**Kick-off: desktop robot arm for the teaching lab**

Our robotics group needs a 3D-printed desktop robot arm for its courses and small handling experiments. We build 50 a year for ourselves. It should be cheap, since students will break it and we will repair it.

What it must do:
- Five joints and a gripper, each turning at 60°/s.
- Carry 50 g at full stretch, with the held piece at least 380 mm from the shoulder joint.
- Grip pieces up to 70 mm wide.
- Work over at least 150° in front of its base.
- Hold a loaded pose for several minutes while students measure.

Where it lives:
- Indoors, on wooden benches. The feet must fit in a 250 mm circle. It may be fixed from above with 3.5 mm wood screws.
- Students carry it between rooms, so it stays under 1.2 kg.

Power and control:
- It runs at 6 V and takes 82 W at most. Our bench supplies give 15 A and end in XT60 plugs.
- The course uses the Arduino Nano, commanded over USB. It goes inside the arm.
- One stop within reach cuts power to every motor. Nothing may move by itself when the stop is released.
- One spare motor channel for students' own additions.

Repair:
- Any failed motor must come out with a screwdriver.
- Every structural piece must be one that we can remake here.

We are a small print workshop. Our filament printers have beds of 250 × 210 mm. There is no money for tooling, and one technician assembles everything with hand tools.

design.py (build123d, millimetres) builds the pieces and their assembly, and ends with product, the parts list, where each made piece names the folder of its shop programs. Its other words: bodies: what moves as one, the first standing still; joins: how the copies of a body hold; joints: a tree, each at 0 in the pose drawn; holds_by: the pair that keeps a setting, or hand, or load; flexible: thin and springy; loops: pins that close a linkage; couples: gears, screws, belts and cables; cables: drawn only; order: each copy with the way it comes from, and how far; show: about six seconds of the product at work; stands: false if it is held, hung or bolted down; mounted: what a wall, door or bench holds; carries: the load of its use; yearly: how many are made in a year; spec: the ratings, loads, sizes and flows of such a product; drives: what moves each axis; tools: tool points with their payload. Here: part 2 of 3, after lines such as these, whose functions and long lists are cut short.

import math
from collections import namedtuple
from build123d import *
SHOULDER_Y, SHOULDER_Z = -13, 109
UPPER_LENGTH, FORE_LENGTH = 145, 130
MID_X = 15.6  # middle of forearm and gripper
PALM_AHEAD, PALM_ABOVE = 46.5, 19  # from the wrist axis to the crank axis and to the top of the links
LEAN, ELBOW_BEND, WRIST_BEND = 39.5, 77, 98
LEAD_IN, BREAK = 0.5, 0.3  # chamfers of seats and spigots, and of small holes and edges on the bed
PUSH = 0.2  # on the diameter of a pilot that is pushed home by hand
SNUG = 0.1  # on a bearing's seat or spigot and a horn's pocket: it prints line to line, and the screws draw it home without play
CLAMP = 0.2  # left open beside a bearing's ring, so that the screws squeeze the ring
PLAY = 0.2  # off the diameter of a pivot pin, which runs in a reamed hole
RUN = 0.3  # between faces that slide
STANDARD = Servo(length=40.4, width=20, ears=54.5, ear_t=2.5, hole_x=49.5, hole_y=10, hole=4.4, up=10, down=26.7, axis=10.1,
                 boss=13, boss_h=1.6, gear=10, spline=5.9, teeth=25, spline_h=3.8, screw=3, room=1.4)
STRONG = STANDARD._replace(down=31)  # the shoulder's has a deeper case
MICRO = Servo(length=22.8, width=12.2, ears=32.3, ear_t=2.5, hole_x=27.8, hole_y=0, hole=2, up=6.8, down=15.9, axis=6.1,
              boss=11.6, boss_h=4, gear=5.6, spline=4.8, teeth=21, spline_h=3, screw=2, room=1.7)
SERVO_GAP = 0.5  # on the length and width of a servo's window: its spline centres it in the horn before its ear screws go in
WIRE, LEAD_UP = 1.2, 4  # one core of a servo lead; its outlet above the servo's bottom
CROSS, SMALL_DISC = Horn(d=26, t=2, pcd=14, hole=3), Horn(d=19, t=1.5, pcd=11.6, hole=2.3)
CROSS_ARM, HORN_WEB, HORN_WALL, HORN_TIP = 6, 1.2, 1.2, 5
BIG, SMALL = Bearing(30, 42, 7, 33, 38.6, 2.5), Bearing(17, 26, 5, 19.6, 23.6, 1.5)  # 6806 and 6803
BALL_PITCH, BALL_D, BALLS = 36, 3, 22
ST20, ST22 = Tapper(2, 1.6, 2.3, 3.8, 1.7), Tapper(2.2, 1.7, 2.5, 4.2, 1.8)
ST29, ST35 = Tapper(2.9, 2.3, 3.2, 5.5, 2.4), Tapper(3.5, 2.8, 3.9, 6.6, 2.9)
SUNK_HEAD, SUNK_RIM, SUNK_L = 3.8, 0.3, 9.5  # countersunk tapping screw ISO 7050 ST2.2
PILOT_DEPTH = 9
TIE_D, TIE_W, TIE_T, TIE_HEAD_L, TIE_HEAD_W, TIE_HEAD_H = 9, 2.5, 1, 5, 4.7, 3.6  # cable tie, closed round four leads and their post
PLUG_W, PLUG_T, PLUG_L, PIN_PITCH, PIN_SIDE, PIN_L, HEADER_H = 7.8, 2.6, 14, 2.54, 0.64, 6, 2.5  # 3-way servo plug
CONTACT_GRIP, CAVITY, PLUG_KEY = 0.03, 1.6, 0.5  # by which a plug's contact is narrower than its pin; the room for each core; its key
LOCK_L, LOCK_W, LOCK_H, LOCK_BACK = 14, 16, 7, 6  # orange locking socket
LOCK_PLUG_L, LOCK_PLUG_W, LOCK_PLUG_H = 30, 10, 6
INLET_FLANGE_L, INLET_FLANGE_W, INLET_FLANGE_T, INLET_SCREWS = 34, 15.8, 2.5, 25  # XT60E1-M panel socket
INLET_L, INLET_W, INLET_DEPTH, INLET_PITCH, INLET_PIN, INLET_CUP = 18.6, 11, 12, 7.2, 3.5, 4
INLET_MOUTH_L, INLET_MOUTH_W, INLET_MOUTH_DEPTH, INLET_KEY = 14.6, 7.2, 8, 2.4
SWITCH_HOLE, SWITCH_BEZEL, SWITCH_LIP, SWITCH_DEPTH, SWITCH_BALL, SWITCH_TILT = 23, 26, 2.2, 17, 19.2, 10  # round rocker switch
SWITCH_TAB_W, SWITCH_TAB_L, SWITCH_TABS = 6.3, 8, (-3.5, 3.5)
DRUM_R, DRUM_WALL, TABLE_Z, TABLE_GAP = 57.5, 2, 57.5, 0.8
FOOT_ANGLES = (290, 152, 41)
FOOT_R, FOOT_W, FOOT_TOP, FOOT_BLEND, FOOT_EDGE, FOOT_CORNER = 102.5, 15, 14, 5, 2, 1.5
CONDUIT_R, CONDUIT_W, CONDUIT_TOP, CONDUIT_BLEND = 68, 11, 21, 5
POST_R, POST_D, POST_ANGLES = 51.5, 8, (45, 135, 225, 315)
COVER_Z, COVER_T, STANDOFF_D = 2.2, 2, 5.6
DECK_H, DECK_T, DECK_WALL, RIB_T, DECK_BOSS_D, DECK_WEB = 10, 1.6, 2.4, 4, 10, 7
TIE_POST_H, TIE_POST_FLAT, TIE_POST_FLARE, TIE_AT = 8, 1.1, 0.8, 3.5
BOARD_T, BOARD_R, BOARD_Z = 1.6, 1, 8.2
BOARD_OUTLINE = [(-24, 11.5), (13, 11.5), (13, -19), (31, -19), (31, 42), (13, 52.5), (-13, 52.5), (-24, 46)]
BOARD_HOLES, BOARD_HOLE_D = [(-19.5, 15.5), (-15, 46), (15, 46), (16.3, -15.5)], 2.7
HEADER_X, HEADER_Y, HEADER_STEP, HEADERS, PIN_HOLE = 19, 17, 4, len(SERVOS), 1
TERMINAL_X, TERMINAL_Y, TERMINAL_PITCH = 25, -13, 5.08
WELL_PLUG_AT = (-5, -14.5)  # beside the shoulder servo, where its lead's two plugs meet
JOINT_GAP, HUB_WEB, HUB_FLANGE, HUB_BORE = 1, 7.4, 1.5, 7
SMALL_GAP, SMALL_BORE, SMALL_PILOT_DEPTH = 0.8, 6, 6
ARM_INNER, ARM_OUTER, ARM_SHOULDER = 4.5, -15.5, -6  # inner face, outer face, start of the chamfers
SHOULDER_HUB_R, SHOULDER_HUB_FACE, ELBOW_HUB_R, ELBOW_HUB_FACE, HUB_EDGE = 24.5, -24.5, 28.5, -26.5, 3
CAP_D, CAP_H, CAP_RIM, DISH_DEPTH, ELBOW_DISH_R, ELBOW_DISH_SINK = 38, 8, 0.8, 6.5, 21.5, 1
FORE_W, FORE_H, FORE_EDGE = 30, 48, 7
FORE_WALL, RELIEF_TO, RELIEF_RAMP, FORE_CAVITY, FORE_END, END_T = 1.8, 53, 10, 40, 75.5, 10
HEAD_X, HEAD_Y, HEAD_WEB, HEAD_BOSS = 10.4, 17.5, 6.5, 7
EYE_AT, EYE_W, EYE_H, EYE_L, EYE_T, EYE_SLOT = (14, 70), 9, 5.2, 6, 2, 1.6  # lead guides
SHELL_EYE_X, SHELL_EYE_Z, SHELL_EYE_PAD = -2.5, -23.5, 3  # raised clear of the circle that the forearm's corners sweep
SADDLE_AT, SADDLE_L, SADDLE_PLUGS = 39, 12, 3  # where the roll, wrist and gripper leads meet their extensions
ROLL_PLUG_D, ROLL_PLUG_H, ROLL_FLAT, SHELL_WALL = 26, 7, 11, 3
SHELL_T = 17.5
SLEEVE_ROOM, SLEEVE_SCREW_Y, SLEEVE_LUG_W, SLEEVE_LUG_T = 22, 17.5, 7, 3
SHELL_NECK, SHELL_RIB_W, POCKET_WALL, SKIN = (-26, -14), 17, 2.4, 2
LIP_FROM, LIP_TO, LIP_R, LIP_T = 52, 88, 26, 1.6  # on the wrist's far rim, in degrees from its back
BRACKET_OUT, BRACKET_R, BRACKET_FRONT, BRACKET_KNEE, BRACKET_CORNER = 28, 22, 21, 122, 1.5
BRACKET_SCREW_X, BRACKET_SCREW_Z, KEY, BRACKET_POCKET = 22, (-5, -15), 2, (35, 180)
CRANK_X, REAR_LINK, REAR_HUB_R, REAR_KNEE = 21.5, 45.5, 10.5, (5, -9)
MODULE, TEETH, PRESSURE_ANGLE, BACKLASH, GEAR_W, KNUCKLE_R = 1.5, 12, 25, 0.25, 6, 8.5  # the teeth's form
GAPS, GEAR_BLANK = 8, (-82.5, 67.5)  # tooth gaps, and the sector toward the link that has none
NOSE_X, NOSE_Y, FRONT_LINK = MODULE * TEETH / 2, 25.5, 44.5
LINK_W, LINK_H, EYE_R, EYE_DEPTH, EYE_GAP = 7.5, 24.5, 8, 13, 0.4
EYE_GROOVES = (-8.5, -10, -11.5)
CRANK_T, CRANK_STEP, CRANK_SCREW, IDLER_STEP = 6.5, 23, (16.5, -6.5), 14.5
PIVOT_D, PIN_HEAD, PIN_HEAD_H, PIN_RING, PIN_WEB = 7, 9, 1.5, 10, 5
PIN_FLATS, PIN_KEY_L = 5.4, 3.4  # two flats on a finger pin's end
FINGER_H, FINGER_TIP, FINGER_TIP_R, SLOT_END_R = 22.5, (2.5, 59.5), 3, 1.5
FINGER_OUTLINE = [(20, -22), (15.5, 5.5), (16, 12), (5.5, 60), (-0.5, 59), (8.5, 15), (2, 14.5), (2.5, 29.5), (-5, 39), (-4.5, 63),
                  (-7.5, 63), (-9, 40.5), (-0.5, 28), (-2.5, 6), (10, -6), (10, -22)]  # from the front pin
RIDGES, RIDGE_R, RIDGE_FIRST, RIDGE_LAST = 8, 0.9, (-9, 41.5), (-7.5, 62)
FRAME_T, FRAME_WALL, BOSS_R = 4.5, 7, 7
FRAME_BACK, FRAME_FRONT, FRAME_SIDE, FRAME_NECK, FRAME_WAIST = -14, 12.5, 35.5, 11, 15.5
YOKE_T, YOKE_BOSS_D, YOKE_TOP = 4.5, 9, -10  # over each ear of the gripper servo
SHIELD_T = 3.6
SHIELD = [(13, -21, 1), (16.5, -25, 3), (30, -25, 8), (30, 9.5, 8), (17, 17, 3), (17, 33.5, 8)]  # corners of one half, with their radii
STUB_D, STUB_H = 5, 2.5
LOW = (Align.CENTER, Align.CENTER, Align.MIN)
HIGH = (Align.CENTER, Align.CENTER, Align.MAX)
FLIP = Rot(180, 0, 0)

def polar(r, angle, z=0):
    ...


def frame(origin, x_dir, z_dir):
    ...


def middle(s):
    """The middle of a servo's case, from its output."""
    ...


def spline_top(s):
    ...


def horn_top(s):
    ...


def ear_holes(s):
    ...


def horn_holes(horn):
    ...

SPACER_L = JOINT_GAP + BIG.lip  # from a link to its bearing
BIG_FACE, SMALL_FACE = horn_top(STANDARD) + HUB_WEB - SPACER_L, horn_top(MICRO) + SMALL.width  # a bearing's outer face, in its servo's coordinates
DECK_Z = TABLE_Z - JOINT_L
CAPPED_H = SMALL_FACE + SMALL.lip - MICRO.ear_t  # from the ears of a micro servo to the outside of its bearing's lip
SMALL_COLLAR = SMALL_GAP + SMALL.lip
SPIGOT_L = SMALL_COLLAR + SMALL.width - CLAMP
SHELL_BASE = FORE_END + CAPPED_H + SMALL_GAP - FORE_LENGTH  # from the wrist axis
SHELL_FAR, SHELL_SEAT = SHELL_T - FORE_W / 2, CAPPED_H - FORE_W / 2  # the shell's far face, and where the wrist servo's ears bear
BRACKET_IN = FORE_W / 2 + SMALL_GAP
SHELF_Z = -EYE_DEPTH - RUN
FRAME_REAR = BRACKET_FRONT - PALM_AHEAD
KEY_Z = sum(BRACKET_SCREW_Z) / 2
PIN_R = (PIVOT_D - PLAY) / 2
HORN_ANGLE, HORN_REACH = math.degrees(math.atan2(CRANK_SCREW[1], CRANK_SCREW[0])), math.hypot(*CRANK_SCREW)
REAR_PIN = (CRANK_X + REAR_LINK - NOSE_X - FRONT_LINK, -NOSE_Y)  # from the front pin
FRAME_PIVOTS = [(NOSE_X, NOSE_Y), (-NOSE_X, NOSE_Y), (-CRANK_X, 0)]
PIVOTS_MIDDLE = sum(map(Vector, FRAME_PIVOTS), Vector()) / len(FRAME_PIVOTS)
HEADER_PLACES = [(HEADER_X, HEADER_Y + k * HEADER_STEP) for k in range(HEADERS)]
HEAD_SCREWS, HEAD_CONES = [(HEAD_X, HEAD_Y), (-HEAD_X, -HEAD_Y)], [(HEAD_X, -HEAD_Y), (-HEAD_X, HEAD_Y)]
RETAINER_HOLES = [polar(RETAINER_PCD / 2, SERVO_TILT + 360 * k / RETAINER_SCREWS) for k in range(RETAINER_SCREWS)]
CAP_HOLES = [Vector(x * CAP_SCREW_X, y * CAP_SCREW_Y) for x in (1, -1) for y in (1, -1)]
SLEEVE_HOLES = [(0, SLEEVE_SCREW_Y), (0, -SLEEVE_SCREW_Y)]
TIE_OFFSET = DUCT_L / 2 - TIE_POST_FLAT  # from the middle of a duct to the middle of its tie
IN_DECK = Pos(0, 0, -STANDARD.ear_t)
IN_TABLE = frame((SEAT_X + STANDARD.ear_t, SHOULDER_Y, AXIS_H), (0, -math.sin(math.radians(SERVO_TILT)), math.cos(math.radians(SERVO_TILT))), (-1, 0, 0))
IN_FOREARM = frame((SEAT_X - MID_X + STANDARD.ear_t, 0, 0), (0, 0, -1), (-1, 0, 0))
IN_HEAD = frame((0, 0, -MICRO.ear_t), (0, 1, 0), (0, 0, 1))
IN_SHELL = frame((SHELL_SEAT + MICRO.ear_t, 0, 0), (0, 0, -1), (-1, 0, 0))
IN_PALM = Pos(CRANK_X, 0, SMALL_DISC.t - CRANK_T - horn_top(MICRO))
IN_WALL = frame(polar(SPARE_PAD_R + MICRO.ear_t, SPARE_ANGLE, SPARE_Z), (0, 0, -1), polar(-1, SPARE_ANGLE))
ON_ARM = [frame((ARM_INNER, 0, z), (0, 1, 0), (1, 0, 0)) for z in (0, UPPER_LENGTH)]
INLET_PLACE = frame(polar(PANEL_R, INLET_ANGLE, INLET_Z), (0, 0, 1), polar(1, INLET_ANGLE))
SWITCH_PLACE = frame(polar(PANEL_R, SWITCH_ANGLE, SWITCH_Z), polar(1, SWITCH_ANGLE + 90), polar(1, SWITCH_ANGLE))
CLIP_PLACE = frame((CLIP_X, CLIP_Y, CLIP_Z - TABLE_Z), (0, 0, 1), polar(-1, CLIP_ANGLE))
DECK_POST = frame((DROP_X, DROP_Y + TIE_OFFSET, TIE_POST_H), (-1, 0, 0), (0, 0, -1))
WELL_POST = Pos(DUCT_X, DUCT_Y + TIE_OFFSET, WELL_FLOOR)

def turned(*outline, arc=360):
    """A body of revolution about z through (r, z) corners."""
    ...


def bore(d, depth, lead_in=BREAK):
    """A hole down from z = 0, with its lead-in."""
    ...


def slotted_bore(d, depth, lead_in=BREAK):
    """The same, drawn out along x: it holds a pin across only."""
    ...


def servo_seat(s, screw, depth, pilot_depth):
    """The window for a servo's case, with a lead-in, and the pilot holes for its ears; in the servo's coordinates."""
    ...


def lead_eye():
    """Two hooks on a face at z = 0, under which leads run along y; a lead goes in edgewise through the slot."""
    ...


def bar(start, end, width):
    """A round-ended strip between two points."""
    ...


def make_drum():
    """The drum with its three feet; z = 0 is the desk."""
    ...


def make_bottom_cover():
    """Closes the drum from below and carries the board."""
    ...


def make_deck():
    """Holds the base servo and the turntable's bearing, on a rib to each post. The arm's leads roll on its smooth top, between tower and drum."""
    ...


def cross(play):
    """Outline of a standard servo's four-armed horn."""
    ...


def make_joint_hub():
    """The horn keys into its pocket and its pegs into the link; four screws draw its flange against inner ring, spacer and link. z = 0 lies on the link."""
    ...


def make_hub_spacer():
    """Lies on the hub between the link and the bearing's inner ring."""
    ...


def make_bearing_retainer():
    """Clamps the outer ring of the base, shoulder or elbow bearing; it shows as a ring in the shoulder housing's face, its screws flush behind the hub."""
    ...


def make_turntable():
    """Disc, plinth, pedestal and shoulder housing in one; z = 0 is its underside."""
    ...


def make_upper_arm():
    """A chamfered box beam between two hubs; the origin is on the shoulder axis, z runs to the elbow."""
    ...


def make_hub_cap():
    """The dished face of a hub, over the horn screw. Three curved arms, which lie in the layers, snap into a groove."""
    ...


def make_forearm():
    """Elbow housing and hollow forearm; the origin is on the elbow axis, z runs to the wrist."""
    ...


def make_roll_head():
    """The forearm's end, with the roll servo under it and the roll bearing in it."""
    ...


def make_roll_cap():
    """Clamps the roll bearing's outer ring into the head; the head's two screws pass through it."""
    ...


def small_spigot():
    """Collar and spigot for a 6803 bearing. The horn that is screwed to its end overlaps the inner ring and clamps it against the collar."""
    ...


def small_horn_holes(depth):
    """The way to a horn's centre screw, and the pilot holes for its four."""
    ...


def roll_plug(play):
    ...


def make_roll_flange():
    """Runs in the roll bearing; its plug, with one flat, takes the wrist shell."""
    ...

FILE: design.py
def make_wrist_shell():
    """The round-ended wrist; the origin is on the wrist axis, the forearm lies toward -z."""
    near, r = -FORE_W / 2, FORE_H / 2
    with BuildPart() as shell:
        with BuildSketch(Plane.XY.offset(SHELL_BASE)):
            RectangleRounded(FORE_W, FORE_H, FORE_EDGE)
        extrude(amount=SHELL_NECK[0] - SHELL_BASE)
        with BuildSketch(Plane.XY.offset(SHELL_NECK[0])):
            RectangleRounded(FORE_W, FORE_H, FORE_EDGE)
        with BuildSketch(Plane.XY.offset(SHELL_NECK[1])):
            with Locations(((near + SHELL_FAR) / 2, 0)):
                RectangleRounded(SHELL_T, FORE_H, LEAD_IN)
        loft()
        with BuildSketch(Plane.YZ.offset(near)):
            Circle(r)
            Rectangle(FORE_H, -SHELL_NECK[1], align=(Align.CENTER, Align.MAX))
            with Locations((0, SHELL_NECK[1])):
                Rectangle(FORE_H, r, align=(Align.CENTER, Align.MAX), mode=Mode.SUBTRACT)
        extrude(amount=SHELL_T)
        with BuildSketch(Plane.YZ.offset(SHELL_FAR)):  # lip on the far rim
            with BuildLine():
                peak, tail = polar(LIP_R, LIP_FROM), polar(r - LEAD_IN, LIP_TO)
                Polyline(tail, (0, 0), peak)
                RadiusArc(peak, tail, -r)
            make_face()
        extrude(amount=-LIP_T, dir=(1, 0, 0))
        with Locations((SHELL_FAR, 0, -ear_holes(MICRO)[0][0])):  # pad under the servo's outer ear
            Box(SHELL_SEAT - SHELL_FAR, MICRO.width, MICRO.ears - MICRO.hole_x + 2 * SERVO_GAP, align=(Align.MIN, Align.CENTER, Align.CENTER))
        with Locations(IN_SHELL):
            add(servo_seat(MICRO, ST20, SMALL_PILOT_DEPTH, SMALL_PILOT_DEPTH), mode=Mode.SUBTRACT)
        with Locations(frame((SHELL_FAR, 0, 0), (0, 1, 0), (1, 0, 0))):  # bore for bearing and sleeve, down to a lip
            add(bore(SMALL.outer + SNUG, SHELL_T - SMALL.lip, LEAD_IN), mode=Mode.SUBTRACT)
            Cylinder(SMALL.shoulder / 2, SHELL_T, align=HIGH, mode=Mode.SUBTRACT)
        with BuildSketch(Plane.YZ.offset(near + SKIN)):  # pockets beside the bearing, open to the far side
            Circle(r - POCKET_WALL)
            Circle(SMALL.outer / 2 + POCKET_WALL, mode=Mode.SUBTRACT)
            Rectangle(SHELL_RIB_W, FORE_H, mode=Mode.SUBTRACT)
            Rectangle(FORE_H, SLEEVE_LUG_W + PUSH, mode=Mode.SUBTRACT)
            with Locations((0, SHELL_NECK[1])):
                Rectangle(FORE_H, r, align=(Align.CENTER, Align.MAX), mode=Mode.SUBTRACT)
        extrude(amount=FORE_W, mode=Mode.SUBTRACT)
        with BuildSketch(Plane.YZ.offset(SHELL_SEAT - SLEEVE_LUG_T - CLAMP)):  # notches that clock the sleeve
            Rectangle(FORE_H, SLEEVE_LUG_W + PUSH)
            Circle(r - POCKET_WALL, mode=Mode.INTERSECT)
        extrude(amount=SLEEVE_LUG_T, mode=Mode.SUBTRACT)
        with Locations(*[IN_SHELL * Pos(x, y, MICRO.ear_t + SLEEVE_LUG_T + CLAMP) * FLIP for x, y in SLEEVE_HOLES]):
            add(bore(ST22.pilot, PILOT_DEPTH), mode=Mode.SUBTRACT)
        with BuildSketch(Plane.XY.offset(SHELL_BASE)):  # socket for the roll flange
            add(roll_plug(PUSH))
        extrude(amount=ROLL_PLUG_H, mode=Mode.SUBTRACT)
        chamfer(shell.faces().sort_by(Axis.Z)[0].inner_wires().edges(), BREAK)
        with Locations(*[frame((0, side * r, SHELL_BASE + ROLL_PLUG_H / 2), (1, 0, 0), (0, side, 0)) for side in (1, -1)]):
            CounterBoreHole(ST22.clear / 2, ST22.head / 2 + 2 * PUSH, r - ROLL_PLUG_D / 2 - SHELL_WALL, r)
        with Locations(frame((SHELL_EYE_X, r + SHELL_EYE_PAD, SHELL_EYE_Z), (1, 0, 0), (0, 1, 0))):
            Box(EYE_W + 2 * EYE_T, EYE_L, SHELL_EYE_PAD + EYE_T, align=HIGH)
            add(lead_eye())
    return shell.part


def make_wrist_sleeve():
    """Clamps the wrist bearing's outer ring against the shell's lip, and carries the servo's inner ear; in the servo's coordinates."""
    r, end = (SMALL.outer - PUSH) / 2, SMALL_FACE - SMALL.width
    with BuildPart() as sleeve:
        with BuildSketch(Plane.XY.offset(MICRO.ear_t)):
            add(bar(*SLEEVE_HOLES, SLEEVE_LUG_W))
            with Locations(*SLEEVE_HOLES):
                Circle(ST22.clear / 2, mode=Mode.SUBTRACT)
        extrude(amount=SLEEVE_LUG_T)
        add(turned((0, MICRO.ear_t), (r, MICRO.ear_t), (r, end - BREAK), (r - BREAK, end), (0, end)))
        add(servo_seat(MICRO, ST20, end, SMALL_PILOT_DEPTH), mode=Mode.SUBTRACT)
        with Locations((0, 0, end)):
            add(bore(SLEEVE_ROOM, end - MICRO.up - MICRO.room, (SMALL.shoulder - SLEEVE_ROOM) / 2 - BREAK), mode=Mode.SUBTRACT)
    return sleeve.part


# ---- Gripper
def make_wrist_bracket():
    """The disc with the screw hole, which joins the palm to the wrist; x runs forward from the wrist axis and y down, z = 0 is its outer face."""
    thick, key = BRACKET_OUT - BRACKET_IN, -PALM_ABOVE - KEY_Z
    with BuildPart() as bracket:
        with BuildSketch() as outline:
            with BuildLine():
                knee, chin = polar(BRACKET_R, -BRACKET_KNEE), (BRACKET_FRONT, math.sqrt(BRACKET_R ** 2 - BRACKET_FRONT ** 2))
                ThreePointArc(chin, (-BRACKET_R, 0), knee)
                Polyline(knee, (BRACKET_FRONT, -BRACKET_R), chin)
            make_face()
            fillet(outline.vertices().sort_by(Axis.Y)[0], BRACKET_CORNER)
        extrude(amount=thick, dir=(0, 0, 1))
        chamfer(bracket.edges().group_by(Axis.Z)[0], BREAK)
        with BuildSketch(Plane.XY.offset(SKIN)):  # V key into the palm frame
            Polygon((BRACKET_FRONT - 1, key - KEY - 1), (BRACKET_FRONT + KEY, key), (BRACKET_FRONT - 1, key + KEY + 1), align=None)
        extrude(amount=thick - SKIN)
        with BuildSketch(Plane.XY.offset(SKIN)):  # pocket
            inner, outer = SMALL.collar / 2 + LEAD_IN, BRACKET_R - POCKET_WALL
            SlotArc(CenterArc((0, 0), (inner + outer) / 2, *BRACKET_POCKET), outer - inner)
        extrude(amount=thick, mode=Mode.SUBTRACT)
        with Locations((0, 0, thick)):
            add(small_spigot())
        with Locations((0, 0, thick + SPIGOT_L)):
            add(small_horn_holes(thick + SPIGOT_L), mode=Mode.SUBTRACT)
        with Locations(*[frame((BRACKET_FRONT, -PALM_ABOVE - z, BRACKET_OUT - BRACKET_SCREW_X), (0, 1, 0), (1, 0, 0)) for z in BRACKET_SCREW_Z]):
            add(bore(ST29.pilot, PILOT_DEPTH), mode=Mode.SUBTRACT)
    return bracket.part


def pin_socket(height):
    """The seat of a pivot pin and the hole for its screw, down from the top of a lower knuckle."""
    with BuildPart() as socket:
        add(bore(PIVOT_D, height + SHELF_Z - PIN_WEB, LEAD_IN))
        Cylinder(ST29.clear / 2, height + SHELF_Z, align=HIGH)
    return socket.part


def pin_shank(top, end):
    """A pivot's shank, with the pilot hole for the screw that runs up it."""
    floor = end + PILOT_DEPTH
    return turned((0, top), (PIN_R, top), (PIN_R, end + LEAD_IN), (PIN_R - LEAD_IN, end), (ST29.pilot / 2, end), (ST29.pilot / 2, floor), (0, floor))


def pin_flats(play, length):
    """What lies beside the two flats of a finger pin, up from its end."""
    inner = (PIN_FLATS + play) / 2
    with BuildPart() as flats:
        with BuildSketch(Plane.XZ):
            Polygon((inner, 0), (PIVOT_D / 2 + BREAK, 0), (PIVOT_D / 2 + BREAK, length + BREAK), (inner, length - LEAD_IN), align=None)
            mirror(about=Plane.YZ)
        extrude(amount=PIVOT_D / 2, both=True)
    return flats.part


def make_palm_frame():
    """Plate with two yokes for the gripper servo, the lower knuckles of three pivots and the wall that bears on the wrist bracket."""
    deck = FRAME_T - LINK_H
    with BuildPart() as palm:
        with BuildSketch(Plane.XY.offset(-LINK_H)):
            Polygon((-CRANK_X, -BOSS_R), (-BOSS_R, FRAME_BACK), (BRACKET_IN, FRAME_BACK), (BRACKET_IN, FRAME_REAR), (BRACKET_OUT, FRAME_REAR),
                    (BRACKET_OUT, FRAME_REAR + FRAME_WALL), (FRAME_SIDE, -FRAME_FRONT), (FRAME_SIDE, FRAME_FRONT), (FRAME_WAIST, FRAME_FRONT),
                    (FRAME_NECK, FRAME_WAIST), (FRAME_NECK, NOSE_Y), (-FRAME_NECK, NOSE_Y), (-FRAME_NECK, FRAME_WAIST), (-CRANK_X, BOSS_R), align=None)
        extrude(amount=FRAME_T)
        with BuildSketch(Plane.XY.offset(-LINK_H)):
            with Locations(*FRAME_PIVOTS[:2]):
                Circle(KNUCKLE_R - RUN)
            with Locations((0, NOSE_Y)):
                Rectangle(2 * NOSE_X, KNUCKLE_R)
            with Locations(FRAME_PIVOTS[2]):
                Circle(BOSS_R)
        extrude(amount=LINK_H + SHELF_Z)
        for x, _ in ear_holes(MICRO):
            with BuildSketch(Plane.YZ.offset(CRANK_X + x)):
                Polygon((-FRAME_FRONT, deck), (FRAME_FRONT, deck), (0, YOKE_TOP), align=None)
            extrude(amount=YOKE_T / 2, both=True)
            with Locations((CRANK_X + x, 0, deck)):
                Cylinder(YOKE_BOSS_D / 2, YOKE_TOP - deck, align=LOW)
        with Locations(IN_PALM):
            add(servo_seat(MICRO, ST20, LINK_H, SMALL_PILOT_DEPTH), mode=Mode.SUBTRACT)
            with Locations((middle(MICRO), 0, MICRO.ear_t)):  # the servo goes in from below
                Box(MICRO.ears + SERVO_GAP, MICRO.width + SERVO_GAP, LINK_H, align=HIGH, mode=Mode.SUBTRACT)
        with Locations((BRACKET_IN, FRAME_REAR, -LINK_H)):
            Box(BRACKET_OUT - BRACKET_IN, FRAME_WALL, LINK_H + RUN, align=Align.MIN)
        with BuildSketch(Plane.YZ.offset(BRACKET_IN)):  # V groove for the bracket's key
            depth = KEY + PUSH / 2
            Polygon((FRAME_REAR, KEY_Z - depth), (FRAME_REAR + depth, KEY_Z), (FRAME_REAR, KEY_Z + depth), align=None)
        extrude(amount=BRACKET_OUT - BRACKET_IN - SKIN + PUSH, mode=Mode.SUBTRACT)
        with Locations(*[frame((BRACKET_SCREW_X, FRAME_REAR, z), (1, 0, 0), (0, 1, 0)) for z in BRACKET_SCREW_Z]):
            Cylinder(ST29.clear / 2, FRAME_WALL, align=LOW, mode=Mode.SUBTRACT)
        with Locations(*[frame((x, y, SHELF_Z), PIVOTS_MIDDLE - Vector(x, y), (0, 0, 1)) for x, y in FRAME_PIVOTS]):
            # Seats and screw holes for the cover's pivots: three slots toward their middle, which together locate it
            add(slotted_bore(PIVOT_D, LINK_H + SHELF_Z - PIN_WEB, LEAD_IN), mode=Mode.SUBTRACT)
            add(slotted_bore(ST29.clear, LINK_H + SHELF_Z), mode=Mode.SUBTRACT)
    return palm.part


def make_palm_cover():
    """The shield, with three pivots and the stub that steadies the crank."""
    with BuildPart() as cover:
        with BuildSketch(Plane.XY.offset(RUN)) as plan:
            Polygon(*[(x, y) for x, y, _ in SHIELD], *[(-x, y) for x, y, _ in SHIELD[::-1]], align=None)
            for x, y, r in SHIELD:
                fillet([v for v in plan.vertices() if math.hypot(abs(v.X) - x, v.Y - y) < 0.01], r)
        extrude(amount=SHIELD_T)
        chamfer(cover.edges().group_by(Axis.Z)[-1], LEAD_IN)
        with Locations(*FRAME_PIVOTS):
            add(pin_shank(RUN, PIN_WEB - LINK_H))
        with Locations((CRANK_X, 0, RUN)):
            Cylinder((STUB_D - PLAY) / 2, STUB_H + RUN, align=HIGH)
        chamfer(cover.edges().filter_by_position(Axis.Z, -STUB_H - 0.01, -STUB_H + 0.01), LEAD_IN)
    return cover.part


def link(start, length, grooves=()):
    """A link's bar from start to its finger eye, which takes the sunk head of a pin."""
    r, ring, sunk = PIVOT_D / 2, PIN_RING / 2, RUN - PIN_HEAD_H
    with BuildPart() as eye:
        with BuildSketch(Plane.XZ):
            Polygon((r, -EYE_DEPTH), (EYE_R, -EYE_DEPTH), (EYE_R, -BREAK), (EYE_R - BREAK, 0), (ring, 0), (ring, sunk), (r, sunk - ring + r), align=None)
            for z in grooves:
                with Locations((EYE_R, z)):
                    RegularPolygon(BREAK, 4, mode=Mode.SUBTRACT)
        revolve(axis=Axis.Z)
    with BuildPart() as body:
        extrude(bar(start, (length, 0), LINK_W), amount=-LINK_H)
        with Locations((length, 0)):
            Cylinder(EYE_R - 1, EYE_DEPTH, align=HIGH, mode=Mode.SUBTRACT)
            add(eye.part)
            with Locations((0, 0, -EYE_DEPTH)):
                Cylinder(EYE_R + EYE_GAP, LINK_H, align=HIGH, mode=Mode.SUBTRACT)
    return body.part


def horn_arm(clearance):
    """Outline of the gripper servo's single-arm horn."""
    root, tip = MICRO.spline / 2 + HORN_WALL + clearance, HORN_TIP / 2 + clearance
    with BuildSketch() as outline:
        Circle(root)
        Polygon((0, PUSH - root), (HORN_REACH, -tip), (HORN_REACH, tip), (0, root - PUSH), align=None)
        with Locations((HORN_REACH, 0)):
            Circle(tip)
    return outline.sketch


def make_crank():
    """The driven rear link: thin where it lies over the servo's horn."""
    with BuildPart() as crank:
        add(link(REAR_KNEE, REAR_LINK, EYE_GROOVES))
        with BuildSketch():
            Circle(REAR_HUB_R)
            add(bar((0, 0), CRANK_SCREW, LINK_W))
        extrude(amount=-CRANK_T)
        with Locations((0, 0, -CRANK_T)):
            Cylinder(CRANK_STEP, LINK_H, align=HIGH, mode=Mode.SUBTRACT)
        with BuildSketch(Plane.XY.offset(-CRANK_T)):  # pocket for the horn
            add(horn_arm(PUSH / 2), rotation=HORN_ANGLE)
        extrude(amount=SMALL_DISC.t, mode=Mode.SUBTRACT)
        add(bore(STUB_D, CRANK_T), mode=Mode.SUBTRACT)
        with Locations(CRANK_SCREW):  # the screw forms its thread through crank and horn, and pins them
            Cylinder(ST22.pilot / 2, CRANK_T, align=HIGH, mode=Mode.SUBTRACT)
    return crank.part


def make_idler_link():
    """The other rear link, which only follows; it points toward -x."""
    with BuildPart() as idler:
        add(link(REAR_KNEE, REAR_LINK, EYE_GROOVES))
        Cylinder(REAR_HUB_R, EYE_DEPTH, align=HIGH)
        with Locations((0, 0, -EYE_DEPTH)):
            Cylinder(IDLER_STEP, LINK_H, align=HIGH, mode=Mode.SUBTRACT)
        add(bore(PIVOT_D, EYE_DEPTH, LEAD_IN), mode=Mode.SUBTRACT)
        mirror(about=Plane.YZ, mode=Mode.REPLACE)
    return idler.part


def tooth_gap():
    """The gap between two involute teeth, with a fully rounded root, about +x."""
    pitch = MODULE * TEETH / 2
    base, root, tip = pitch * math.cos(math.radians(PRESSURE_ANGLE)), pitch - 1.25 * MODULE, pitch + 1.1 * MODULE
    involute = lambda r: math.tan(math.acos(base / r)) - math.acos(base / r)
    half = lambda r: math.degrees((math.pi * MODULE + BACKLASH) / 4 / pitch + involute(r) - involute(pitch))
    radii = [base + (tip - base) * k / 4 for k in range(5)]
    foot = root * math.tan(math.radians(45 + half(base) / 2))  # where the root's arc runs into the flanks
    with BuildSketch() as gap:
        with BuildLine():
            for side in (1, -1):
                Spline(*[polar(r, side * half(r)) for r in radii])
                Line(polar(base, side * half(base)), polar(foot, side * half(base)))
            ThreePointArc(polar(foot, half(base)), (root, 0), polar(foot, -half(base)))
            ThreePointArc(polar(tip, half(tip)), (tip, 0), polar(tip, -half(tip)))
        make_face()
    return gap.sketch


def make_front_link():
    """Its knuckle is a gear at the top; two of them, half a turn apart, mesh and close both fingers together."""
    step = 360 / TEETH
    with BuildPart() as front:
        add(link((0, 0), FRONT_LINK))
        Cylinder(KNUCKLE_R, EYE_DEPTH, align=HIGH)
        with BuildSketch():
            Circle(NOSE_X + MODULE)
            Polygon((0, 0), polar(2 * NOSE_X, GEAR_BLANK[0]), (2 * NOSE_X, 0), polar(2 * NOSE_X, GEAR_BLANK[1]), align=None, mode=Mode.SUBTRACT)
        extrude(amount=-GEAR_W)
        with BuildSketch():
            with PolarLocations(0, GAPS, GEAR_BLANK[1], GAPS * step):
                add(tooth_gap())
        extrude(amount=-GEAR_W - 3 * RUN, mode=Mode.SUBTRACT)
        with Locations((0, 0, -EYE_DEPTH)):
            Cylinder(KNUCKLE_R + RUN, LINK_H, align=HIGH, mode=Mode.SUBTRACT)
        add(bore(PIVOT_D, EYE_DEPTH, LEAD_IN), mode=Mode.SUBTRACT)
    return front.part


def make_right_finger():
    """A stiff outer beam and a springy ridged pad; the origin is on the front pin."""
    pins, slot_end = [(0, 0), REAR_PIN], FINGER_OUTLINE[5:7]
    first, last = Vector(RIDGE_FIRST), Vector(RIDGE_LAST)
    shelf_x = REAR_PIN[0] - EYE_R + LEAD_IN
    with BuildPart() as finger:
        with BuildSketch() as plan:
            Polygon(*FINGER_OUTLINE[::-1], align=None)
            fillet([v for v in plan.vertices() if (round(v.X, 1), round(v.Y, 1)) in slot_end], SLOT_END_R)
            with Locations(FINGER_TIP):
                Circle(FINGER_TIP_R)
            with Locations(*[first + (last - first) * k / (RIDGES - 1) for k in range(RIDGES)]):
                Circle(RIDGE_R)
            with Locations(*pins):
                Circle(EYE_R + EYE_GAP, mode=Mode.SUBTRACT)
        extrude(amount=-FINGER_H)
        with BuildSketch(Plane.XY.offset(SHELF_Z)):  # lower knuckles, and the shelf between them
            with Locations(*pins):
                Circle(EYE_R)
            Polygon((shelf_x, REAR_PIN[1]), *FINGER_OUTLINE[:2], (slot_end[1][0], FINGER_OUTLINE[2][1]), FINGER_OUTLINE[-3], (shelf_x, 0), align=None)
        extrude(amount=-FINGER_H - SHELF_Z, dir=(0, 0, 1))
        with Locations(*[(x, y, SHELF_Z) for x, y in pins]):
            add(pin_socket(FINGER_H), mode=Mode.SUBTRACT)
        with Locations(*[(x, y, PIN_WEB - FINGER_H) for x, y in pins]):  # flats that keep each pin from turning
            add(pin_flats(PUSH, PIN_KEY_L - PUSH))
    return finger.part


def make_left_finger():
    with BuildPart() as finger:
        add(make_right_finger())
        mirror(about=Plane.YZ, mode=Mode.REPLACE)
    return finger.part


def make_finger_pin():
    """Its head lies flush in a link's eye, and a screw from below draws it into the finger, where two flats hold it against the screw's torque."""
    r = PIN_HEAD / 2
    neck = PIN_R - r - PIN_HEAD_H
    with BuildPart() as pin:
        with BuildSketch(Plane.XZ):
            Polygon((0, 0), (0, neck), (PIN_R, neck), (r, -PIN_HEAD_H), (r, -BREAK), (r - BREAK, 0), align=None)
        revolve(axis=Axis.Z)
        add(pin_shank(neck, PIN_WEB - FINGER_H))
        with Locations((0, 0, PIN_WEB - FINGER_H)):
            add(pin_flats(0, PIN_KEY_L + PUSH), mode=Mode.SUBTRACT)
    return pin.part

def make_controller_board():
    """Carries the Arduino Nano, the switch of the servo rail, and seven servo headers with their fuses."""
    with BuildPart() as board:
        with BuildSketch() as plan:
            Polygon(*BOARD_OUTLINE, align=None)
            fillet(plan.vertices(), BOARD_R)
            with Locations(*BOARD_HOLES):
                Circle(BOARD_HOLE_D / 2, mode=Mode.SUBTRACT)
            with Locations(*HEADER_PLACES):
                with GridLocations(PIN_PITCH, 1, 3, 1):
                    Circle(PIN_HOLE / 2, mode=Mode.SUBTRACT)
        extrude(amount=BOARD_T)
    return board.part


# ---- Bought parts
def make_servo_case(s):
    """The ears' underside lies on z = 0, the output is on z, and the lead leaves at +x."""
    mid = middle(s)
    with BuildPart() as case:
        with Locations((mid, 0, -s.down)):
            Box(s.length, s.width, s.up + s.down, align=LOW)
        fillet(case.edges().filter_by(Axis.Z), s.width * 0.05)
        for z in (s.up - 0.14 * (s.up + s.down), 0.25 * s.up - 0.75 * s.down):  # seams between lid, middle and floor
            with BuildSketch(Plane.XY.offset(z)):
                with Locations((mid, 0)):
                    Rectangle(s.length + 1, s.width + 1)
                    Rectangle(s.length - 0.5, s.width - 0.5, mode=Mode.SUBTRACT)
            extrude(amount=0.25, mode=Mode.SUBTRACT)
        with BuildSketch():
            with Locations((mid, 0)):
                RectangleRounded(s.ears, s.width, s.width * 0.08)
            with Locations(*ear_holes(s)):
                Circle(s.hole / 2, mode=Mode.SUBTRACT)
        extrude(amount=s.ear_t)
        with Locations((0, 0, s.up)):
            Cylinder(s.boss / 2, s.boss_h, align=LOW)
            with Locations((-s.boss / 2 - s.gear * 0.15, 0)):
                Cylinder(s.gear / 2, s.boss_h, align=LOW)
        with Locations((0, 0, s.up + s.boss_h)):
            Cylinder(s.spline / 2 + 0.05, 2, align=HIGH, mode=Mode.SUBTRACT)
        with Locations((mid, 0, -s.down)):  # the four case screws
            with GridLocations(s.length - 0.3 * s.width, 0.7 * s.width, 2, 2):
                Cylinder(0.11 * s.width, 1, align=LOW, mode=Mode.SUBTRACT)
                Cylinder(0.09 * s.width, 1, align=LOW)
        with Locations((s.axis, 0, LEAD_UP - s.down)):
            Box(3, 3 * WIRE + 0.6, WIRE + 0.6, mode=Mode.SUBTRACT)
    return case.part


def splines(s, play):
    with BuildSketch() as star:
        Polygon(*[polar(s.spline / 2 + play - 0.25 * (k % 2), 180 * k / s.teeth) for k in range(2 * s.teeth)], align=None)
    return star.sketch


def make_servo_output(s):
    with BuildPart() as output:
        with Locations((0, 0, s.up + s.boss_h - 2)):
            Cylinder(s.spline / 2, 2.4, align=LOW)
        with BuildSketch(Plane.XY.offset(s.up + s.boss_h)):
            add(splines(s, 0))
        extrude(amount=s.spline_h)
        with Locations((0, 0, spline_top(s))):
            Cylinder(s.screw / 2, s.spline_h + 1, align=HIGH, mode=Mode.SUBTRACT)
    return output.part


def horn_hub(s):
    """The splined hub of a horn, in its servo's coordinates."""
    with BuildPart() as body:
        with Locations((0, 0, horn_top(s))):
            Cylinder(s.spline / 2 + HORN_WALL, s.spline_h + HORN_WEB - 0.5, align=HIGH)
            Cylinder(s.screw / 2 + 0.1, HORN_WEB, align=HIGH, mode=Mode.SUBTRACT)
        with BuildSketch(Plane.XY.offset(spline_top(s))):
            add(splines(s, 0.02))
        extrude(amount=-s.spline_h, mode=Mode.SUBTRACT)
    return body.part


def make_cross_horn():
    with BuildPart() as horn:
        with BuildSketch(Plane.XY.offset(horn_top(STANDARD))):
            add(cross(0))
            Circle(STANDARD.spline / 2 + 0.5, mode=Mode.SUBTRACT)
            with Locations(*horn_holes(CROSS)):
                Circle(CROSS.hole / 2, mode=Mode.SUBTRACT)
        extrude(amount=-CROSS.t)
        add(horn_hub(STANDARD))
    return horn.part


def make_disc_horn():
    with BuildPart() as disc:
        with BuildSketch(Plane.XY.offset(horn_top(MICRO))):
            Circle(SMALL_DISC.d / 2)
            Circle(MICRO.spline / 2 + 0.5, mode=Mode.SUBTRACT)
            with Locations(*horn_holes(SMALL_DISC)):
                Circle(SMALL_DISC.hole / 2, mode=Mode.SUBTRACT)
        extrude(amount=-SMALL_DISC.t)
        add(horn_hub(MICRO))
        with BuildSketch(Plane.XY.offset(horn_top(MICRO))):  # rim round the screw, which centres the link
            Circle((SMALL_BORE - PUSH) / 2)
            Circle(2.2, mode=Mode.SUBTRACT)
        extrude(amount=1)
    return disc.part


def make_arm_horn():
    with BuildPart() as horn:
        with BuildSketch(Plane.XY.offset(horn_top(MICRO))):
            add(horn_arm(0))
            Circle(MICRO.spline / 2 + 0.5, mode=Mode.SUBTRACT)
            with Locations((HORN_REACH, 0)):
                Circle(ST22.pilot / 2, mode=Mode.SUBTRACT)
        extrude(amount=-SMALL_DISC.t)
        add(horn_hub(MICRO))
    return horn.part


def bearing_ring(inner, outer, width, groove):
    with BuildPart() as ring:
        with BuildSketch(Plane.XZ) as section:
            with Locations(((inner + outer) / 4, width / 2)):
                Rectangle((outer - inner) / 2, width)
            chamfer(section.vertices(), 0.25)
            if groove:
                with Locations((BALL_PITCH / 2, width / 2)):
                    Circle(BALL_D * 0.52, mode=Mode.SUBTRACT)
        revolve(axis=Axis.Z)
    return ring.part


def make_bearing_balls():
    with BuildPart() as balls:
        with BuildSketch(Plane.XZ):  # the cage
            with Locations((BALL_PITCH / 2, BIG.width / 2 + BALL_D * 0.2)):
                Rectangle(BALL_D * 0.35, BALL_D * 0.8)
        revolve(axis=Axis.Z)
        with Locations((0, 0, BIG.width / 2)):
            with PolarLocations(BALL_PITCH / 2, BALLS):
                Sphere(BALL_D / 2)
    return balls.part


def pan_screw(d, length, head, head_h, point):
    """A cross-recessed pan head screw; the head bears on z = 0."""
    tip = (d * 0.1, d * 0.8) if point else (d * 0.38, d * 0.12)
    with BuildPart() as screw:
        add(turned((0, -length), (tip[0], -length), (d / 2, tip[1] - length), (d / 2, 0), (head / 2, 0), (head / 2, head_h * 0.55), (head * 0.33, head_h), (0, head_h)))
        with Locations((0, 0, head_h)):
            for turn in (0, 90):
                Box(head * 0.5, d * 0.22, head_h * 0.6, rotation=(0, 0, turn), align=HIGH, mode=Mode.SUBTRACT)
    return screw.part


def make_tapping_screw(size, length):
    return pan_screw(size.d, length, size.head, size.head_h, True)


def make_sunk_screw():
    """A cross-recessed countersunk tapping screw; the top of its head lies on z = 0."""
    r, head = ST22.d / 2, SUNK_HEAD / 2
    with BuildPart() as screw:
        add(turned((0, -SUNK_L), (0.2 * r, -SUNK_L), (r, 1.6 * r - SUNK_L), (r, r - head - SUNK_RIM), (head, -SUNK_RIM), (head, 0), (0, 0)))
        for turn in (0, 90):
            Box(head, 0.44 * r, 0.8 * r, rotation=(0, 0, turn), align=HIGH, mode=Mode.SUBTRACT)
    return screw.part


def make_cable_tie():
    """Closed round z, with its tail cut off."""
    with BuildPart() as tie:
        Cylinder(TIE_D / 2 + TIE_T, TIE_W)
        Cylinder(TIE_D / 2, TIE_W, mode=Mode.SUBTRACT)
        with Locations((TIE_D / 2 + TIE_T / 10, 0, 0)):
            Box(TIE_HEAD_H, TIE_HEAD_L, TIE_HEAD_W, align=(Align.MIN, Align.CENTER, Align.CENTER))
    return tie.part


def make_header():
    """Three pins, and a wall whose two wedges key the plug by its bevels; z = 0 lies on the board."""
    with BuildPart() as header:
        Box(PLUG_W, PLUG_T, HEADER_H, align=LOW)
        with BuildSketch():
            x, y = PLUG_W / 2, -PLUG_T / 2
            Polygon((0, y), (0, y - PLUG_KEY), (x, y - PLUG_KEY), (x, y + PLUG_KEY), (x - PLUG_KEY, y), align=None)
            mirror(about=Plane.YZ)
        extrude(amount=HEADER_H + PIN_L)
        with Locations((0, 0, -3)):
            with GridLocations(PIN_PITCH, 1, 3, 1):
                Box(PIN_SIDE, PIN_SIDE, HEADER_H + PIN_L + 3, align=LOW)
    return header.part


def make_plug():
    """Three contacts, which face -z; the wires leave at the top."""
    with BuildPart() as plug:
        Box(PLUG_W, PLUG_T, PLUG_L, align=LOW)
        chamfer(plug.edges().filter_by(Axis.Z).group_by(Axis.Y)[0], PLUG_KEY + 0.1)
        with GridLocations(PIN_PITCH, 1, 3, 1):
            Box(PIN_SIDE - CONTACT_GRIP, PIN_SIDE, PIN_L, align=LOW, mode=Mode.SUBTRACT)
            with Locations((0, 0, PIN_L - 1)):
                Box(CAVITY, CAVITY, PLUG_L, align=LOW, mode=Mode.SUBTRACT)
    return plug.part


def make_lead_socket():
    """The pin half of an extension lead."""
    with BuildPart() as socket:
        Box(PLUG_W, PLUG_T, PLUG_L, align=HIGH)
        with GridLocations(PIN_PITCH, 1, 3, 1):
            Box(PIN_SIDE, PIN_SIDE, PIN_L, align=LOW)
            with Locations((0, 0, -PIN_L)):
                Box(CAVITY, CAVITY, PLUG_L, align=HIGH, mode=Mode.SUBTRACT)
    return socket.part


def make_lock_socket():
    """The plug comes from +x."""
    with BuildPart() as socket:
        Box(LOCK_L, LOCK_W, LOCK_H, align=(Align.MIN, Align.CENTER, Align.MIN))
        chamfer(socket.edges().filter_by(Axis.Z).group_by(Axis.X)[0], 3)
        with Locations((LOCK_BACK, 0, 0)):
            Box(LOCK_L, LOCK_PLUG_W, LOCK_H, align=(Align.MIN, Align.CENTER, Align.MIN), mode=Mode.SUBTRACT)
        with Locations(*[(LOCK_BACK, y * PIN_PITCH, LOCK_H / 2) for y in (-1, 0, 1)]):
            Box(PIN_L, PIN_SIDE, PIN_SIDE, align=(Align.MIN, Align.CENTER, Align.CENTER))
        with Locations((0, 0, LOCK_H / 2)):
            Box(3, 3 * WIRE + 0.6, WIRE + 0.6, mode=Mode.SUBTRACT)
    return socket.part


def make_lock_plug():
    with BuildPart() as plug:
        Box(LOCK_PLUG_L, LOCK_PLUG_W, LOCK_PLUG_H, align=(Align.MIN, Align.CENTER, Align.CENTER))
        chamfer(plug.edges().filter_by(Axis.X).group_by(Axis.Z)[-1], 0.8)
        with Locations(*[(0, y * PIN_PITCH, 0) for y in (-1, 0, 1)]):
            Box(PIN_L, PIN_SIDE - CONTACT_GRIP, PIN_SIDE, align=(Align.MIN, Align.CENTER, Align.CENTER), mode=Mode.SUBTRACT)
            with Locations((PIN_L - 1, 0, 0)):
                Box(LOCK_PLUG_L, CAVITY, CAVITY, align=(Align.MIN, Align.CENTER, Align.CENTER), mode=Mode.SUBTRACT)
        with Locations(*[(LOCK_L + 2 * k, 0, LOCK_PLUG_H / 2) for k in range(-1, 3)]):  # grip grooves
            Box(0.8, LOCK_PLUG_W, 0.8, mode=Mode.SUBTRACT)
    return plug.part


def make_power_socket():
    """The flange seats on z = 0; two bevelled corners key the plug, and the plus pin lies toward +x."""
    with BuildPart() as socket:
        with BuildSketch():
            SlotOverall(INLET_FLANGE_L, INLET_FLANGE_W)
            with GridLocations(INLET_SCREWS, 1, 2, 1):
                Circle(ST29.clear / 2, mode=Mode.SUBTRACT)
        extrude(amount=INLET_FLANGE_T)
        Box(INLET_L, INLET_W, INLET_DEPTH, align=HIGH)
        with BuildSketch(Plane.XY.offset(INLET_FLANGE_T)) as mouth:
            Rectangle(INLET_MOUTH_L, INLET_MOUTH_W)
            chamfer(mouth.vertices().group_by(Axis.X)[0], INLET_KEY)
        extrude(amount=-INLET_MOUTH_DEPTH, mode=Mode.SUBTRACT)
        with Locations(*[(side * INLET_PITCH / 2, 0, 1) for side in (-1, 1)]):  # pins, which end in solder cups
            Cylinder(INLET_PIN / 2, 1 + INLET_DEPTH + INLET_CUP, align=HIGH)
    return socket.part


def make_switch_housing():
    """The bezel seats on z = 0, and two sprung wings grip the panel from behind."""
    r = SWITCH_HOLE / 2 - 0.15
    with BuildPart() as housing:
        Cylinder(SWITCH_BEZEL / 2, SWITCH_LIP, align=LOW)
        fillet(housing.edges().group_by(Axis.Z)[-1], SWITCH_LIP / 2)
        Cylinder(r, SWITCH_DEPTH, align=HIGH)
        with BuildSketch(Plane.XZ):
            Polygon((r - 1, -0.8), (r - 1, 1 - SWITCH_DEPTH), (r - 0.2, 1 - SWITCH_DEPTH), (r + 0.9, -2.9), (r + 0.15, -0.8), align=None)
            mirror(about=Plane.YZ)
        extrude(amount=2.5, both=True)
        Sphere(SWITCH_BALL / 2 + 0.2, mode=Mode.SUBTRACT)
        with Locations(*[(0, y, -SWITCH_DEPTH) for y in SWITCH_TABS]):
            Box(SWITCH_TAB_W, 0.8, SWITCH_TAB_L, align=HIGH)
            with Locations(Location((0, 0, 3 - SWITCH_TAB_L), (90, 0, 0))):
                Cylinder(SWITCH_TAB_W / 6, 2, mode=Mode.SUBTRACT)
    return housing.part


def make_switch_rocker():
    """A ball cut to a rocker, which tips about x; switched off."""
    r, up = SWITCH_BALL / 2, SWITCH_LIP - 0.2
    with BuildPart() as rocker:
        with Locations(Rot(SWITCH_TILT, 0, 0)):
            Sphere(r)
            with Locations((0, 0, -r / 2)):
                Box(SWITCH_BALL, SWITCH_BALL, r, align=HIGH, mode=Mode.SUBTRACT)
            for side, half in ((1, Align.MIN), (-1, Align.MAX)):
                with Locations(Location((0, 0, up), (side * SWITCH_TILT, 0, 0))):
                    Box(3 * r, 3 * r, SWITCH_BALL, align=(Align.CENTER, half, Align.MIN), mode=Mode.SUBTRACT)
            with Locations(Location((0, 0, up), (SWITCH_TILT, 0, 0)) * Pos(0, r / 2)):  # on
                Box(r / 12, r / 3, 0.4, mode=Mode.SUBTRACT)
            with Locations(Location((0, 0, up), (-SWITCH_TILT, 0, 0)) * Pos(0, -r / 2)):  # off
                Torus(r / 6, r / 24, mode=Mode.SUBTRACT)
    return rocker.part


# ---- The links, as posed
DECK = Pos(0, 0, DECK_Z)
TABLE = Pos(0, 0, TABLE_Z)
UPPER = Pos(0, SHOULDER_Y, SHOULDER_Z) * Rot(-LEAN, 0, 0)
FORE = UPPER * Pos(MID_X, 0, UPPER_LENGTH) * Rot(ELBOW_BEND, 0, 0)
HEAD = FORE * Pos(0, 0, FORE_END)
WRIST = FORE * Pos(0, 0, FORE_LENGTH)
HAND = WRIST * Rot(WRIST_BEND, 0, 0)
PALM = HAND * frame((0, PALM_ABOVE, PALM_AHEAD), (-1, 0, 0), (0, 1, 0))
BRACKET = HAND * frame((-BRACKET_OUT, 0, 0), (0, 0, 1), (1, 0, 0))
BASE_SERVO, SHOULDER_SERVO, ELBOW_SERVO = DECK * IN_DECK, TABLE * IN_TABLE, FORE * IN_FOREARM
ROLL_SERVO, WRIST_SERVO, GRIP_SERVO = HEAD * IN_HEAD, WRIST * IN_SHELL, PALM * IN_PALM
BOARD = Pos(0, 0, BOARD_Z)
LOCK = Rot(0, 0, FOOT_ANGLES[1]) * Pos(CONDUIT_R, 0, FOOT_TOP)
CLIP = TABLE * CLIP_PLACE
HUBS = [TABLE * FLIP, *[UPPER * place for place in ON_ARM]]  # base, shoulder, elbow
HORNS = [place * Pos(0, 0, HUB_WEB + horn_top(STANDARD)) * FLIP for place in HUBS]
RETAINERS = [place * Pos(0, 0, BIG_FACE) for place in (BASE_SERVO, SHOULDER_SERVO, ELBOW_SERVO)]
ROLL_CAP = HEAD * Pos(0, 0, CAPPED_H - SMALL.lip)
FLANGE = WRIST * Pos(0, 0, SHELL_BASE) * FLIP
SPIGOTS = [FLANGE, BRACKET * Pos(0, 0, BRACKET_OUT - BRACKET_IN)]  # roll, wrist
SMALL_HORNS = [place * Pos(0, 0, SPIGOT_L + CLAMP + horn_top(MICRO)) * FLIP for place in SPIGOTS]
ARM_HORN = GRIP_SERVO * Rot(0, 0, HORN_ANGLE)
BIG_BEARINGS = [place * Pos(0, 0, SPACER_L) for place in HUBS]
SMALL_BEARINGS = [place * Pos(0, 0, SMALL_COLLAR) for place in SPIGOTS]
FINGER_PINS = [(side * x, y) for side in (1, -1) for x, y in ((CRANK_X + REAR_LINK, 0), (NOSE_X + FRONT_LINK, NOSE_Y))]
WELL_PLUG = SHOULDER_SERVO * frame((*WELL_PLUG_AT, STANDARD.ear_t - PLUG_T / 2), (0, 1, 0), (1, 0, 0))
SADDLE = [FORE * Pos(0, FORE_H / 2 + PLUG_T / 2 + k * (PLUG_T + SNUG), SADDLE_AT) for k in range(SADDLE_PLUGS)]  # roll, wrist, gripper
LEAD_JOINTS = [CLIP, WELL_PLUG, *SADDLE]  # where a servo's own lead plugs into its extension
HEADER_SEATS = [BOARD * Pos(x, y, BOARD_T) for x, y in HEADER_PLACES]


def at(place, x=0, y=0, z=0):
    return [round(v, 3) for v in (place * Pos(x, y, z)).position]


def way(place, x=0, y=0, z=1):
    return [round(v, 5) for v in (place * Pos(x, y, z)).position - place.position]


def under_horn(place, s, horn):
    """Screws that go up through a horn into the link."""
    return [place * Pos(p.X, p.Y, horn_top(s) - horn.t) * FLIP for p in horn_holes(horn)]


def under_ears(place, s):
    return [place * Pos(x, y) * FLIP for x, y in ear_holes(s)]


if __name__ == "__main__":
    standard_case, standard_output = make_servo_case(STANDARD), make_servo_output(STANDARD)
    shoulder_case, shoulder_output = make_servo_case(STRONG), make_servo_output(STRONG)
    wrist_case, wrist_output = make_servo_case(MICRO), make_servo_output(MICRO)
    micro_case, micro_output = make_servo_case(MICRO), make_servo_output(MICRO)
    cross_horn, small_horn = make_cross_horn(), make_disc_horn()
    big_outer = bearing_ring(BALL_PITCH + 0.6 * BALL_D, BIG.outer, BIG.width, True)
    big_inner = bearing_ring(BIG.bore, BALL_PITCH - 0.6 * BALL_D, BIG.width, True)
    small_outer, small_inner = bearing_ring(20, SMALL.outer, SMALL.width, False), bearing_ring(SMALL.bore, 19.9, SMALL.width, False)
    balls, joint_hub, hub_cap, front_link, finger_pin = make_bearing_balls(), make_joint_hub(), make_hub_cap(), make_front_link(), make_finger_pin()
    spacer, bearing_retainer, sunk_screw, tie = make_hub_spacer(), make_bearing_retainer(), make_sunk_screw(), make_cable_tie()
    header, plug, lead_socket = make_header(), make_plug(), make_lead_socket()
    st22 = {length: make_tapping_screw(ST22, length) for length in (6.5, 9.5, 13)}
    st29 = {length: make_tapping_screw(ST29, length) for length in (9.5, 13, 16)}
    st20, st35 = make_tapping_screw(ST20, 8), make_tapping_screw(ST35, 9.5)
    m3, m2 = pan_screw(3, 5, 5.6, 2.4, False), pan_screw(2, 4, 4, 1.6, False)
    assembly = Compound(children=[
        Pos() * make_drum(),  # Drum-1
        Pos(0, 0, COVER_Z) * make_bottom_cover(),  # Bottom cover-1
        BOARD * make_controller_board(),  # Controller board-1
        DECK * make_deck(),  # Deck-1
        TABLE * make_turntable(),  # Turntable-1
        *[place * joint_hub for place in HUBS],  # Joint hub
        *[place * spacer for place in HUBS],  # Hub spacer
        *[place * bearing_retainer for place in RETAINERS],  # Bearing retainer
        UPPER * make_upper_arm(),  # Upper arm-1
        HUBS[1] * Pos(0, 0, SHOULDER_HUB_FACE - ARM_INNER) * FLIP * hub_cap,  # Hub cap-1
        HUBS[2] * Pos(0, 0, ELBOW_HUB_FACE + ELBOW_DISH_SINK - ARM_INNER) * FLIP * hub_cap,  # Hub cap-2
        FORE * make_forearm(),  # Forearm-1
        HEAD * make_roll_head(),  # Roll head-1
        ROLL_CAP * make_roll_cap(),  # Roll cap-1
        FLANGE * make_roll_flange(),  # Roll flange-1
        WRIST * make_wrist_shell(),  # Wrist shell-1
        WRIST_SERVO * make_wrist_sleeve(),  # Wrist sleeve-1
        BRACKET * make_wrist_bracket(),  # Wrist bracket-1
        PALM * make_palm_frame(),  # Palm frame-1
        PALM * make_palm_cover(),  # Palm cover-1
        PALM * Pos(CRANK_X, 0) * make_crank(),  # Crank-1
        PALM * Pos(-CRANK_X, 0) * make_idler_link(),  # Idler link-1
        PALM * Pos(NOSE_X, NOSE_Y) * front_link,  # Front link-1
        PALM * Pos(-NOSE_X, NOSE_Y) * Rot(0, 0, 180) * front_link,  # Front link-2
        PALM * Pos(FINGER_PINS[1]) * make_right_finger(),  # Right finger-1
        PALM * Pos(FINGER_PINS[3]) * make_left_finger(),  # Left finger-1
        *[PALM * Pos(x, y) * finger_pin for x, y in FINGER_PINS],  # Finger pin
        *[place * standard_case for place in (BASE_SERVO, ELBOW_SERVO)],  # Standard servo case
        *[place * standard_output for place in HORNS[::2]],  # Standard servo output
        SHOULDER_SERVO * shoulder_case,  # Shoulder servo case-1
        HORNS[1] * shoulder_output,  # Shoulder servo output-1
        *[place * wrist_case for place in (ROLL_SERVO, WRIST_SERVO, GRIP_SERVO)],  # Wrist servo case
        *[place * wrist_output for place in (*SMALL_HORNS, ARM_HORN)],  # Wrist servo output
        IN_WALL * micro_case,  # Micro servo case-1
        IN_WALL * micro_output,  # Micro servo output-1
        *[place * cross_horn for place in HORNS],  # Cross horn
        *[place * small_horn for place in SMALL_HORNS],  # Small disc horn
        ARM_HORN * make_arm_horn(),  # Arm horn-1
        *[place * big_outer for place in BIG_BEARINGS],  # Joint bearing outer ring
        *[place * big_inner for place in BIG_BEARINGS],  # Joint bearing inner ring
        *[place * balls for place in BIG_BEARINGS],  # Joint bearing balls
        *[place * small_outer for place in SMALL_BEARINGS],  # Wrist bearing outer ring
        *[place * small_inner for place in SMALL_BEARINGS],  # Wrist bearing inner ring
        *[place * Pos(p.X, p.Y, BIG.lip) * sunk_screw for place in RETAINERS for p in RETAINER_HOLES],  # Retainer screw
        *[ROLL_CAP * Pos(p.X, p.Y, SMALL.lip) * sunk_screw for p in CAP_HOLES],  # Retainer screw
        *[WRIST_SERVO * Pos(x, y, MICRO.ear_t) * FLIP * st22[9.5] for x, y in SLEEVE_HOLES],  # Sleeve screw
        *[place * st29[16] for horn in HORNS for place in under_horn(horn, STANDARD, CROSS)],  # Joint hub screw
        *[place * st22[6.5] for horn in SMALL_HORNS for place in under_horn(horn, MICRO, SMALL_DISC)],  # Small horn screw
        *[place * Pos(0, 0, horn_top(STANDARD)) * m3 for place in HORNS],  # Spline screw
        *[place * Pos(0, 0, horn_top(MICRO)) * m2 for place in (*SMALL_HORNS, ARM_HORN)],  # Small spline screw
        *[place * st35 for servo in (BASE_SERVO, SHOULDER_SERVO, ELBOW_SERVO) for place in under_ears(servo, STANDARD)],  # Ear screw
        *[place * st20 for servo in (ROLL_SERVO, WRIST_SERVO, IN_WALL, GRIP_SERVO) for place in under_ears(servo, MICRO)],  # Small ear screw
        *[DECK * Pos(polar(POST_R, angle, DECK_WEB)) * st29[13] for angle in POST_ANGLES],  # Deck screw
        *[Pos(polar(POST_R, angle, COVER_Z)) * FLIP * st22[9.5] for angle in POST_ANGLES],  # Cover screw
        *[BOARD * Pos(x, y, BOARD_T) * st22[6.5] for x, y in BOARD_HOLES],  # Board screw
        *[HEAD * Pos(x, y, HEAD_WEB) * st22[13] for x, y in HEAD_SCREWS],  # Head screw
        *[WRIST * frame((0, side * (ROLL_PLUG_D / 2 + SHELL_WALL), SHELL_BASE + ROLL_PLUG_H / 2), (1, 0, 0), (0, side, 0)) * st22[9.5] for side in (1, -1)],  # Shell screw
        *[PALM * frame((BRACKET_SCREW_X, FRAME_REAR + FRAME_WALL, z), (1, 0, 0), (0, 1, 0)) * st29[13] for z in BRACKET_SCREW_Z],  # Bracket screw
        *[PALM * Pos(x, y, -LINK_H) * FLIP * st29[13] for x, y in FRAME_PIVOTS],  # Pivot screw
        *[PALM * Pos(x, y, -FINGER_H) * FLIP * st29[13] for x, y in FINGER_PINS],  # Pivot screw
        PALM * Pos(CRANK_X, 0) * Pos(CRANK_SCREW) * pan_screw(ST22.d, 8, 6.6, 2, True),  # Crank screw-1
        *[place * Pos(0, 0, TIE_AT) * tie for place in (DECK * DECK_POST, TABLE * WELL_POST)],  # Cable tie
        *[place * header for place in HEADER_SEATS],  # Servo header
        *[place * Pos(0, 0, HEADER_H) * plug for place in HEADER_SEATS],  # Servo plug
        *[place * plug for place in LEAD_JOINTS],  # Servo plug
        *[place * lead_socket for place in LEAD_JOINTS],  # Lead socket
        LOCK * make_lock_socket(),  # Locking socket-1
        LOCK * Pos(LOCK_BACK, 0, LOCK_H / 2) * make_lock_plug(),  # Locking plug-1
        INLET_PLACE * make_power_socket(),  # Power socket-1
        *[INLET_PLACE * Pos(side * INLET_SCREWS / 2, 0, INLET_FLANGE_T) * st29[9.5] for side in (-1, 1)],  # Socket screw
        SWITCH_PLACE * make_switch_housing(),  # Stop switch housing-1
        SWITCH_PLACE * Rot(-2 * SWITCH_TILT, 0, 0) * make_switch_rocker(),  # Stop switch rocker-1
    ])


# Each extension is crimped to length from 22 AWG servo lead of three cores; the supply runs in 18 AWG silicone wire.
CORES = ("#4a2410 plastic", "#d0200f plastic", "#f28a00 plastic")  # 0 V, 6 V, pulse
POWER_WIRE, LAYER, LAST_BEND, BUNDLE_BEND = 1.8, 1.3, 7, 6.5
WELL_X, WELL_R = 35, 21.6
LOOP_IN, LOOP_OUT, LOOP_Z, BIGHT = 29, 52.5, DECK_Z + DECK_H + 1.6 * WIRE, -115  # the rolling loop stands on edge, between tower and drum
TIED = TIE_OFFSET + TIE_POST_FLAT - 2 * LAYER  # from the middle of a duct to the middle of the four leads at its post
TERMINAL_MOUTH = Vector(TERMINAL_X, TERMINAL_Y - 4, BOARD_Z + BOARD_T + 3.5)
WORLD, X, Y, Z = Pos(), Vector(1, 0, 0), Vector(0, 1, 0), Vector(0, 0, 1)


def run(body, place, *rows, pitch=WIRE):
    """Stations of a lead on one body; each row is a point, the heading there and the way across the cores."""
    return [(body, place * frame(point, across, heading), pitch) for point, heading, across in rows]


def layer(stations, n):
    """The nth of several leads that lie on each other."""
    return [(body, place * Pos(0, n * LAYER), pitch) for body, place, pitch in stations]


def wire(d, colour, stations, core=0):
    return {"d": d, "finish": colour, "through": [[body, at(place, core * pitch), way(place)] for body, place, pitch in stations]}


def lead(*runs):
    return [wire(WIRE, colour, sum(runs, []), core) for core, colour in zip((-1, 0, 1), CORES)]


def outlet(s, across):
    return (s.axis - 1, 0, LEAD_UP - s.down), X, across


def in_well(angle, x=WELL_X):
    """On a circle round the shoulder axis."""
    p, heading = polar(WELL_R, angle), polar(1, angle + 90)
    return (x, SHOULDER_Y + p.X, SHOULDER_Z + p.Y), (0, heading.X, heading.Y), X


def round_tower(r, angle, turn):
    return polar(r, angle, LOOP_Z), polar(turn, angle + 90), Z


def through_eye(z):
    return run("forearm", FORE, *[((0, (FORE_H + EYE_H) / 2, z + side * EYE_L / 3), -Z, X) for side in (1, -1)])
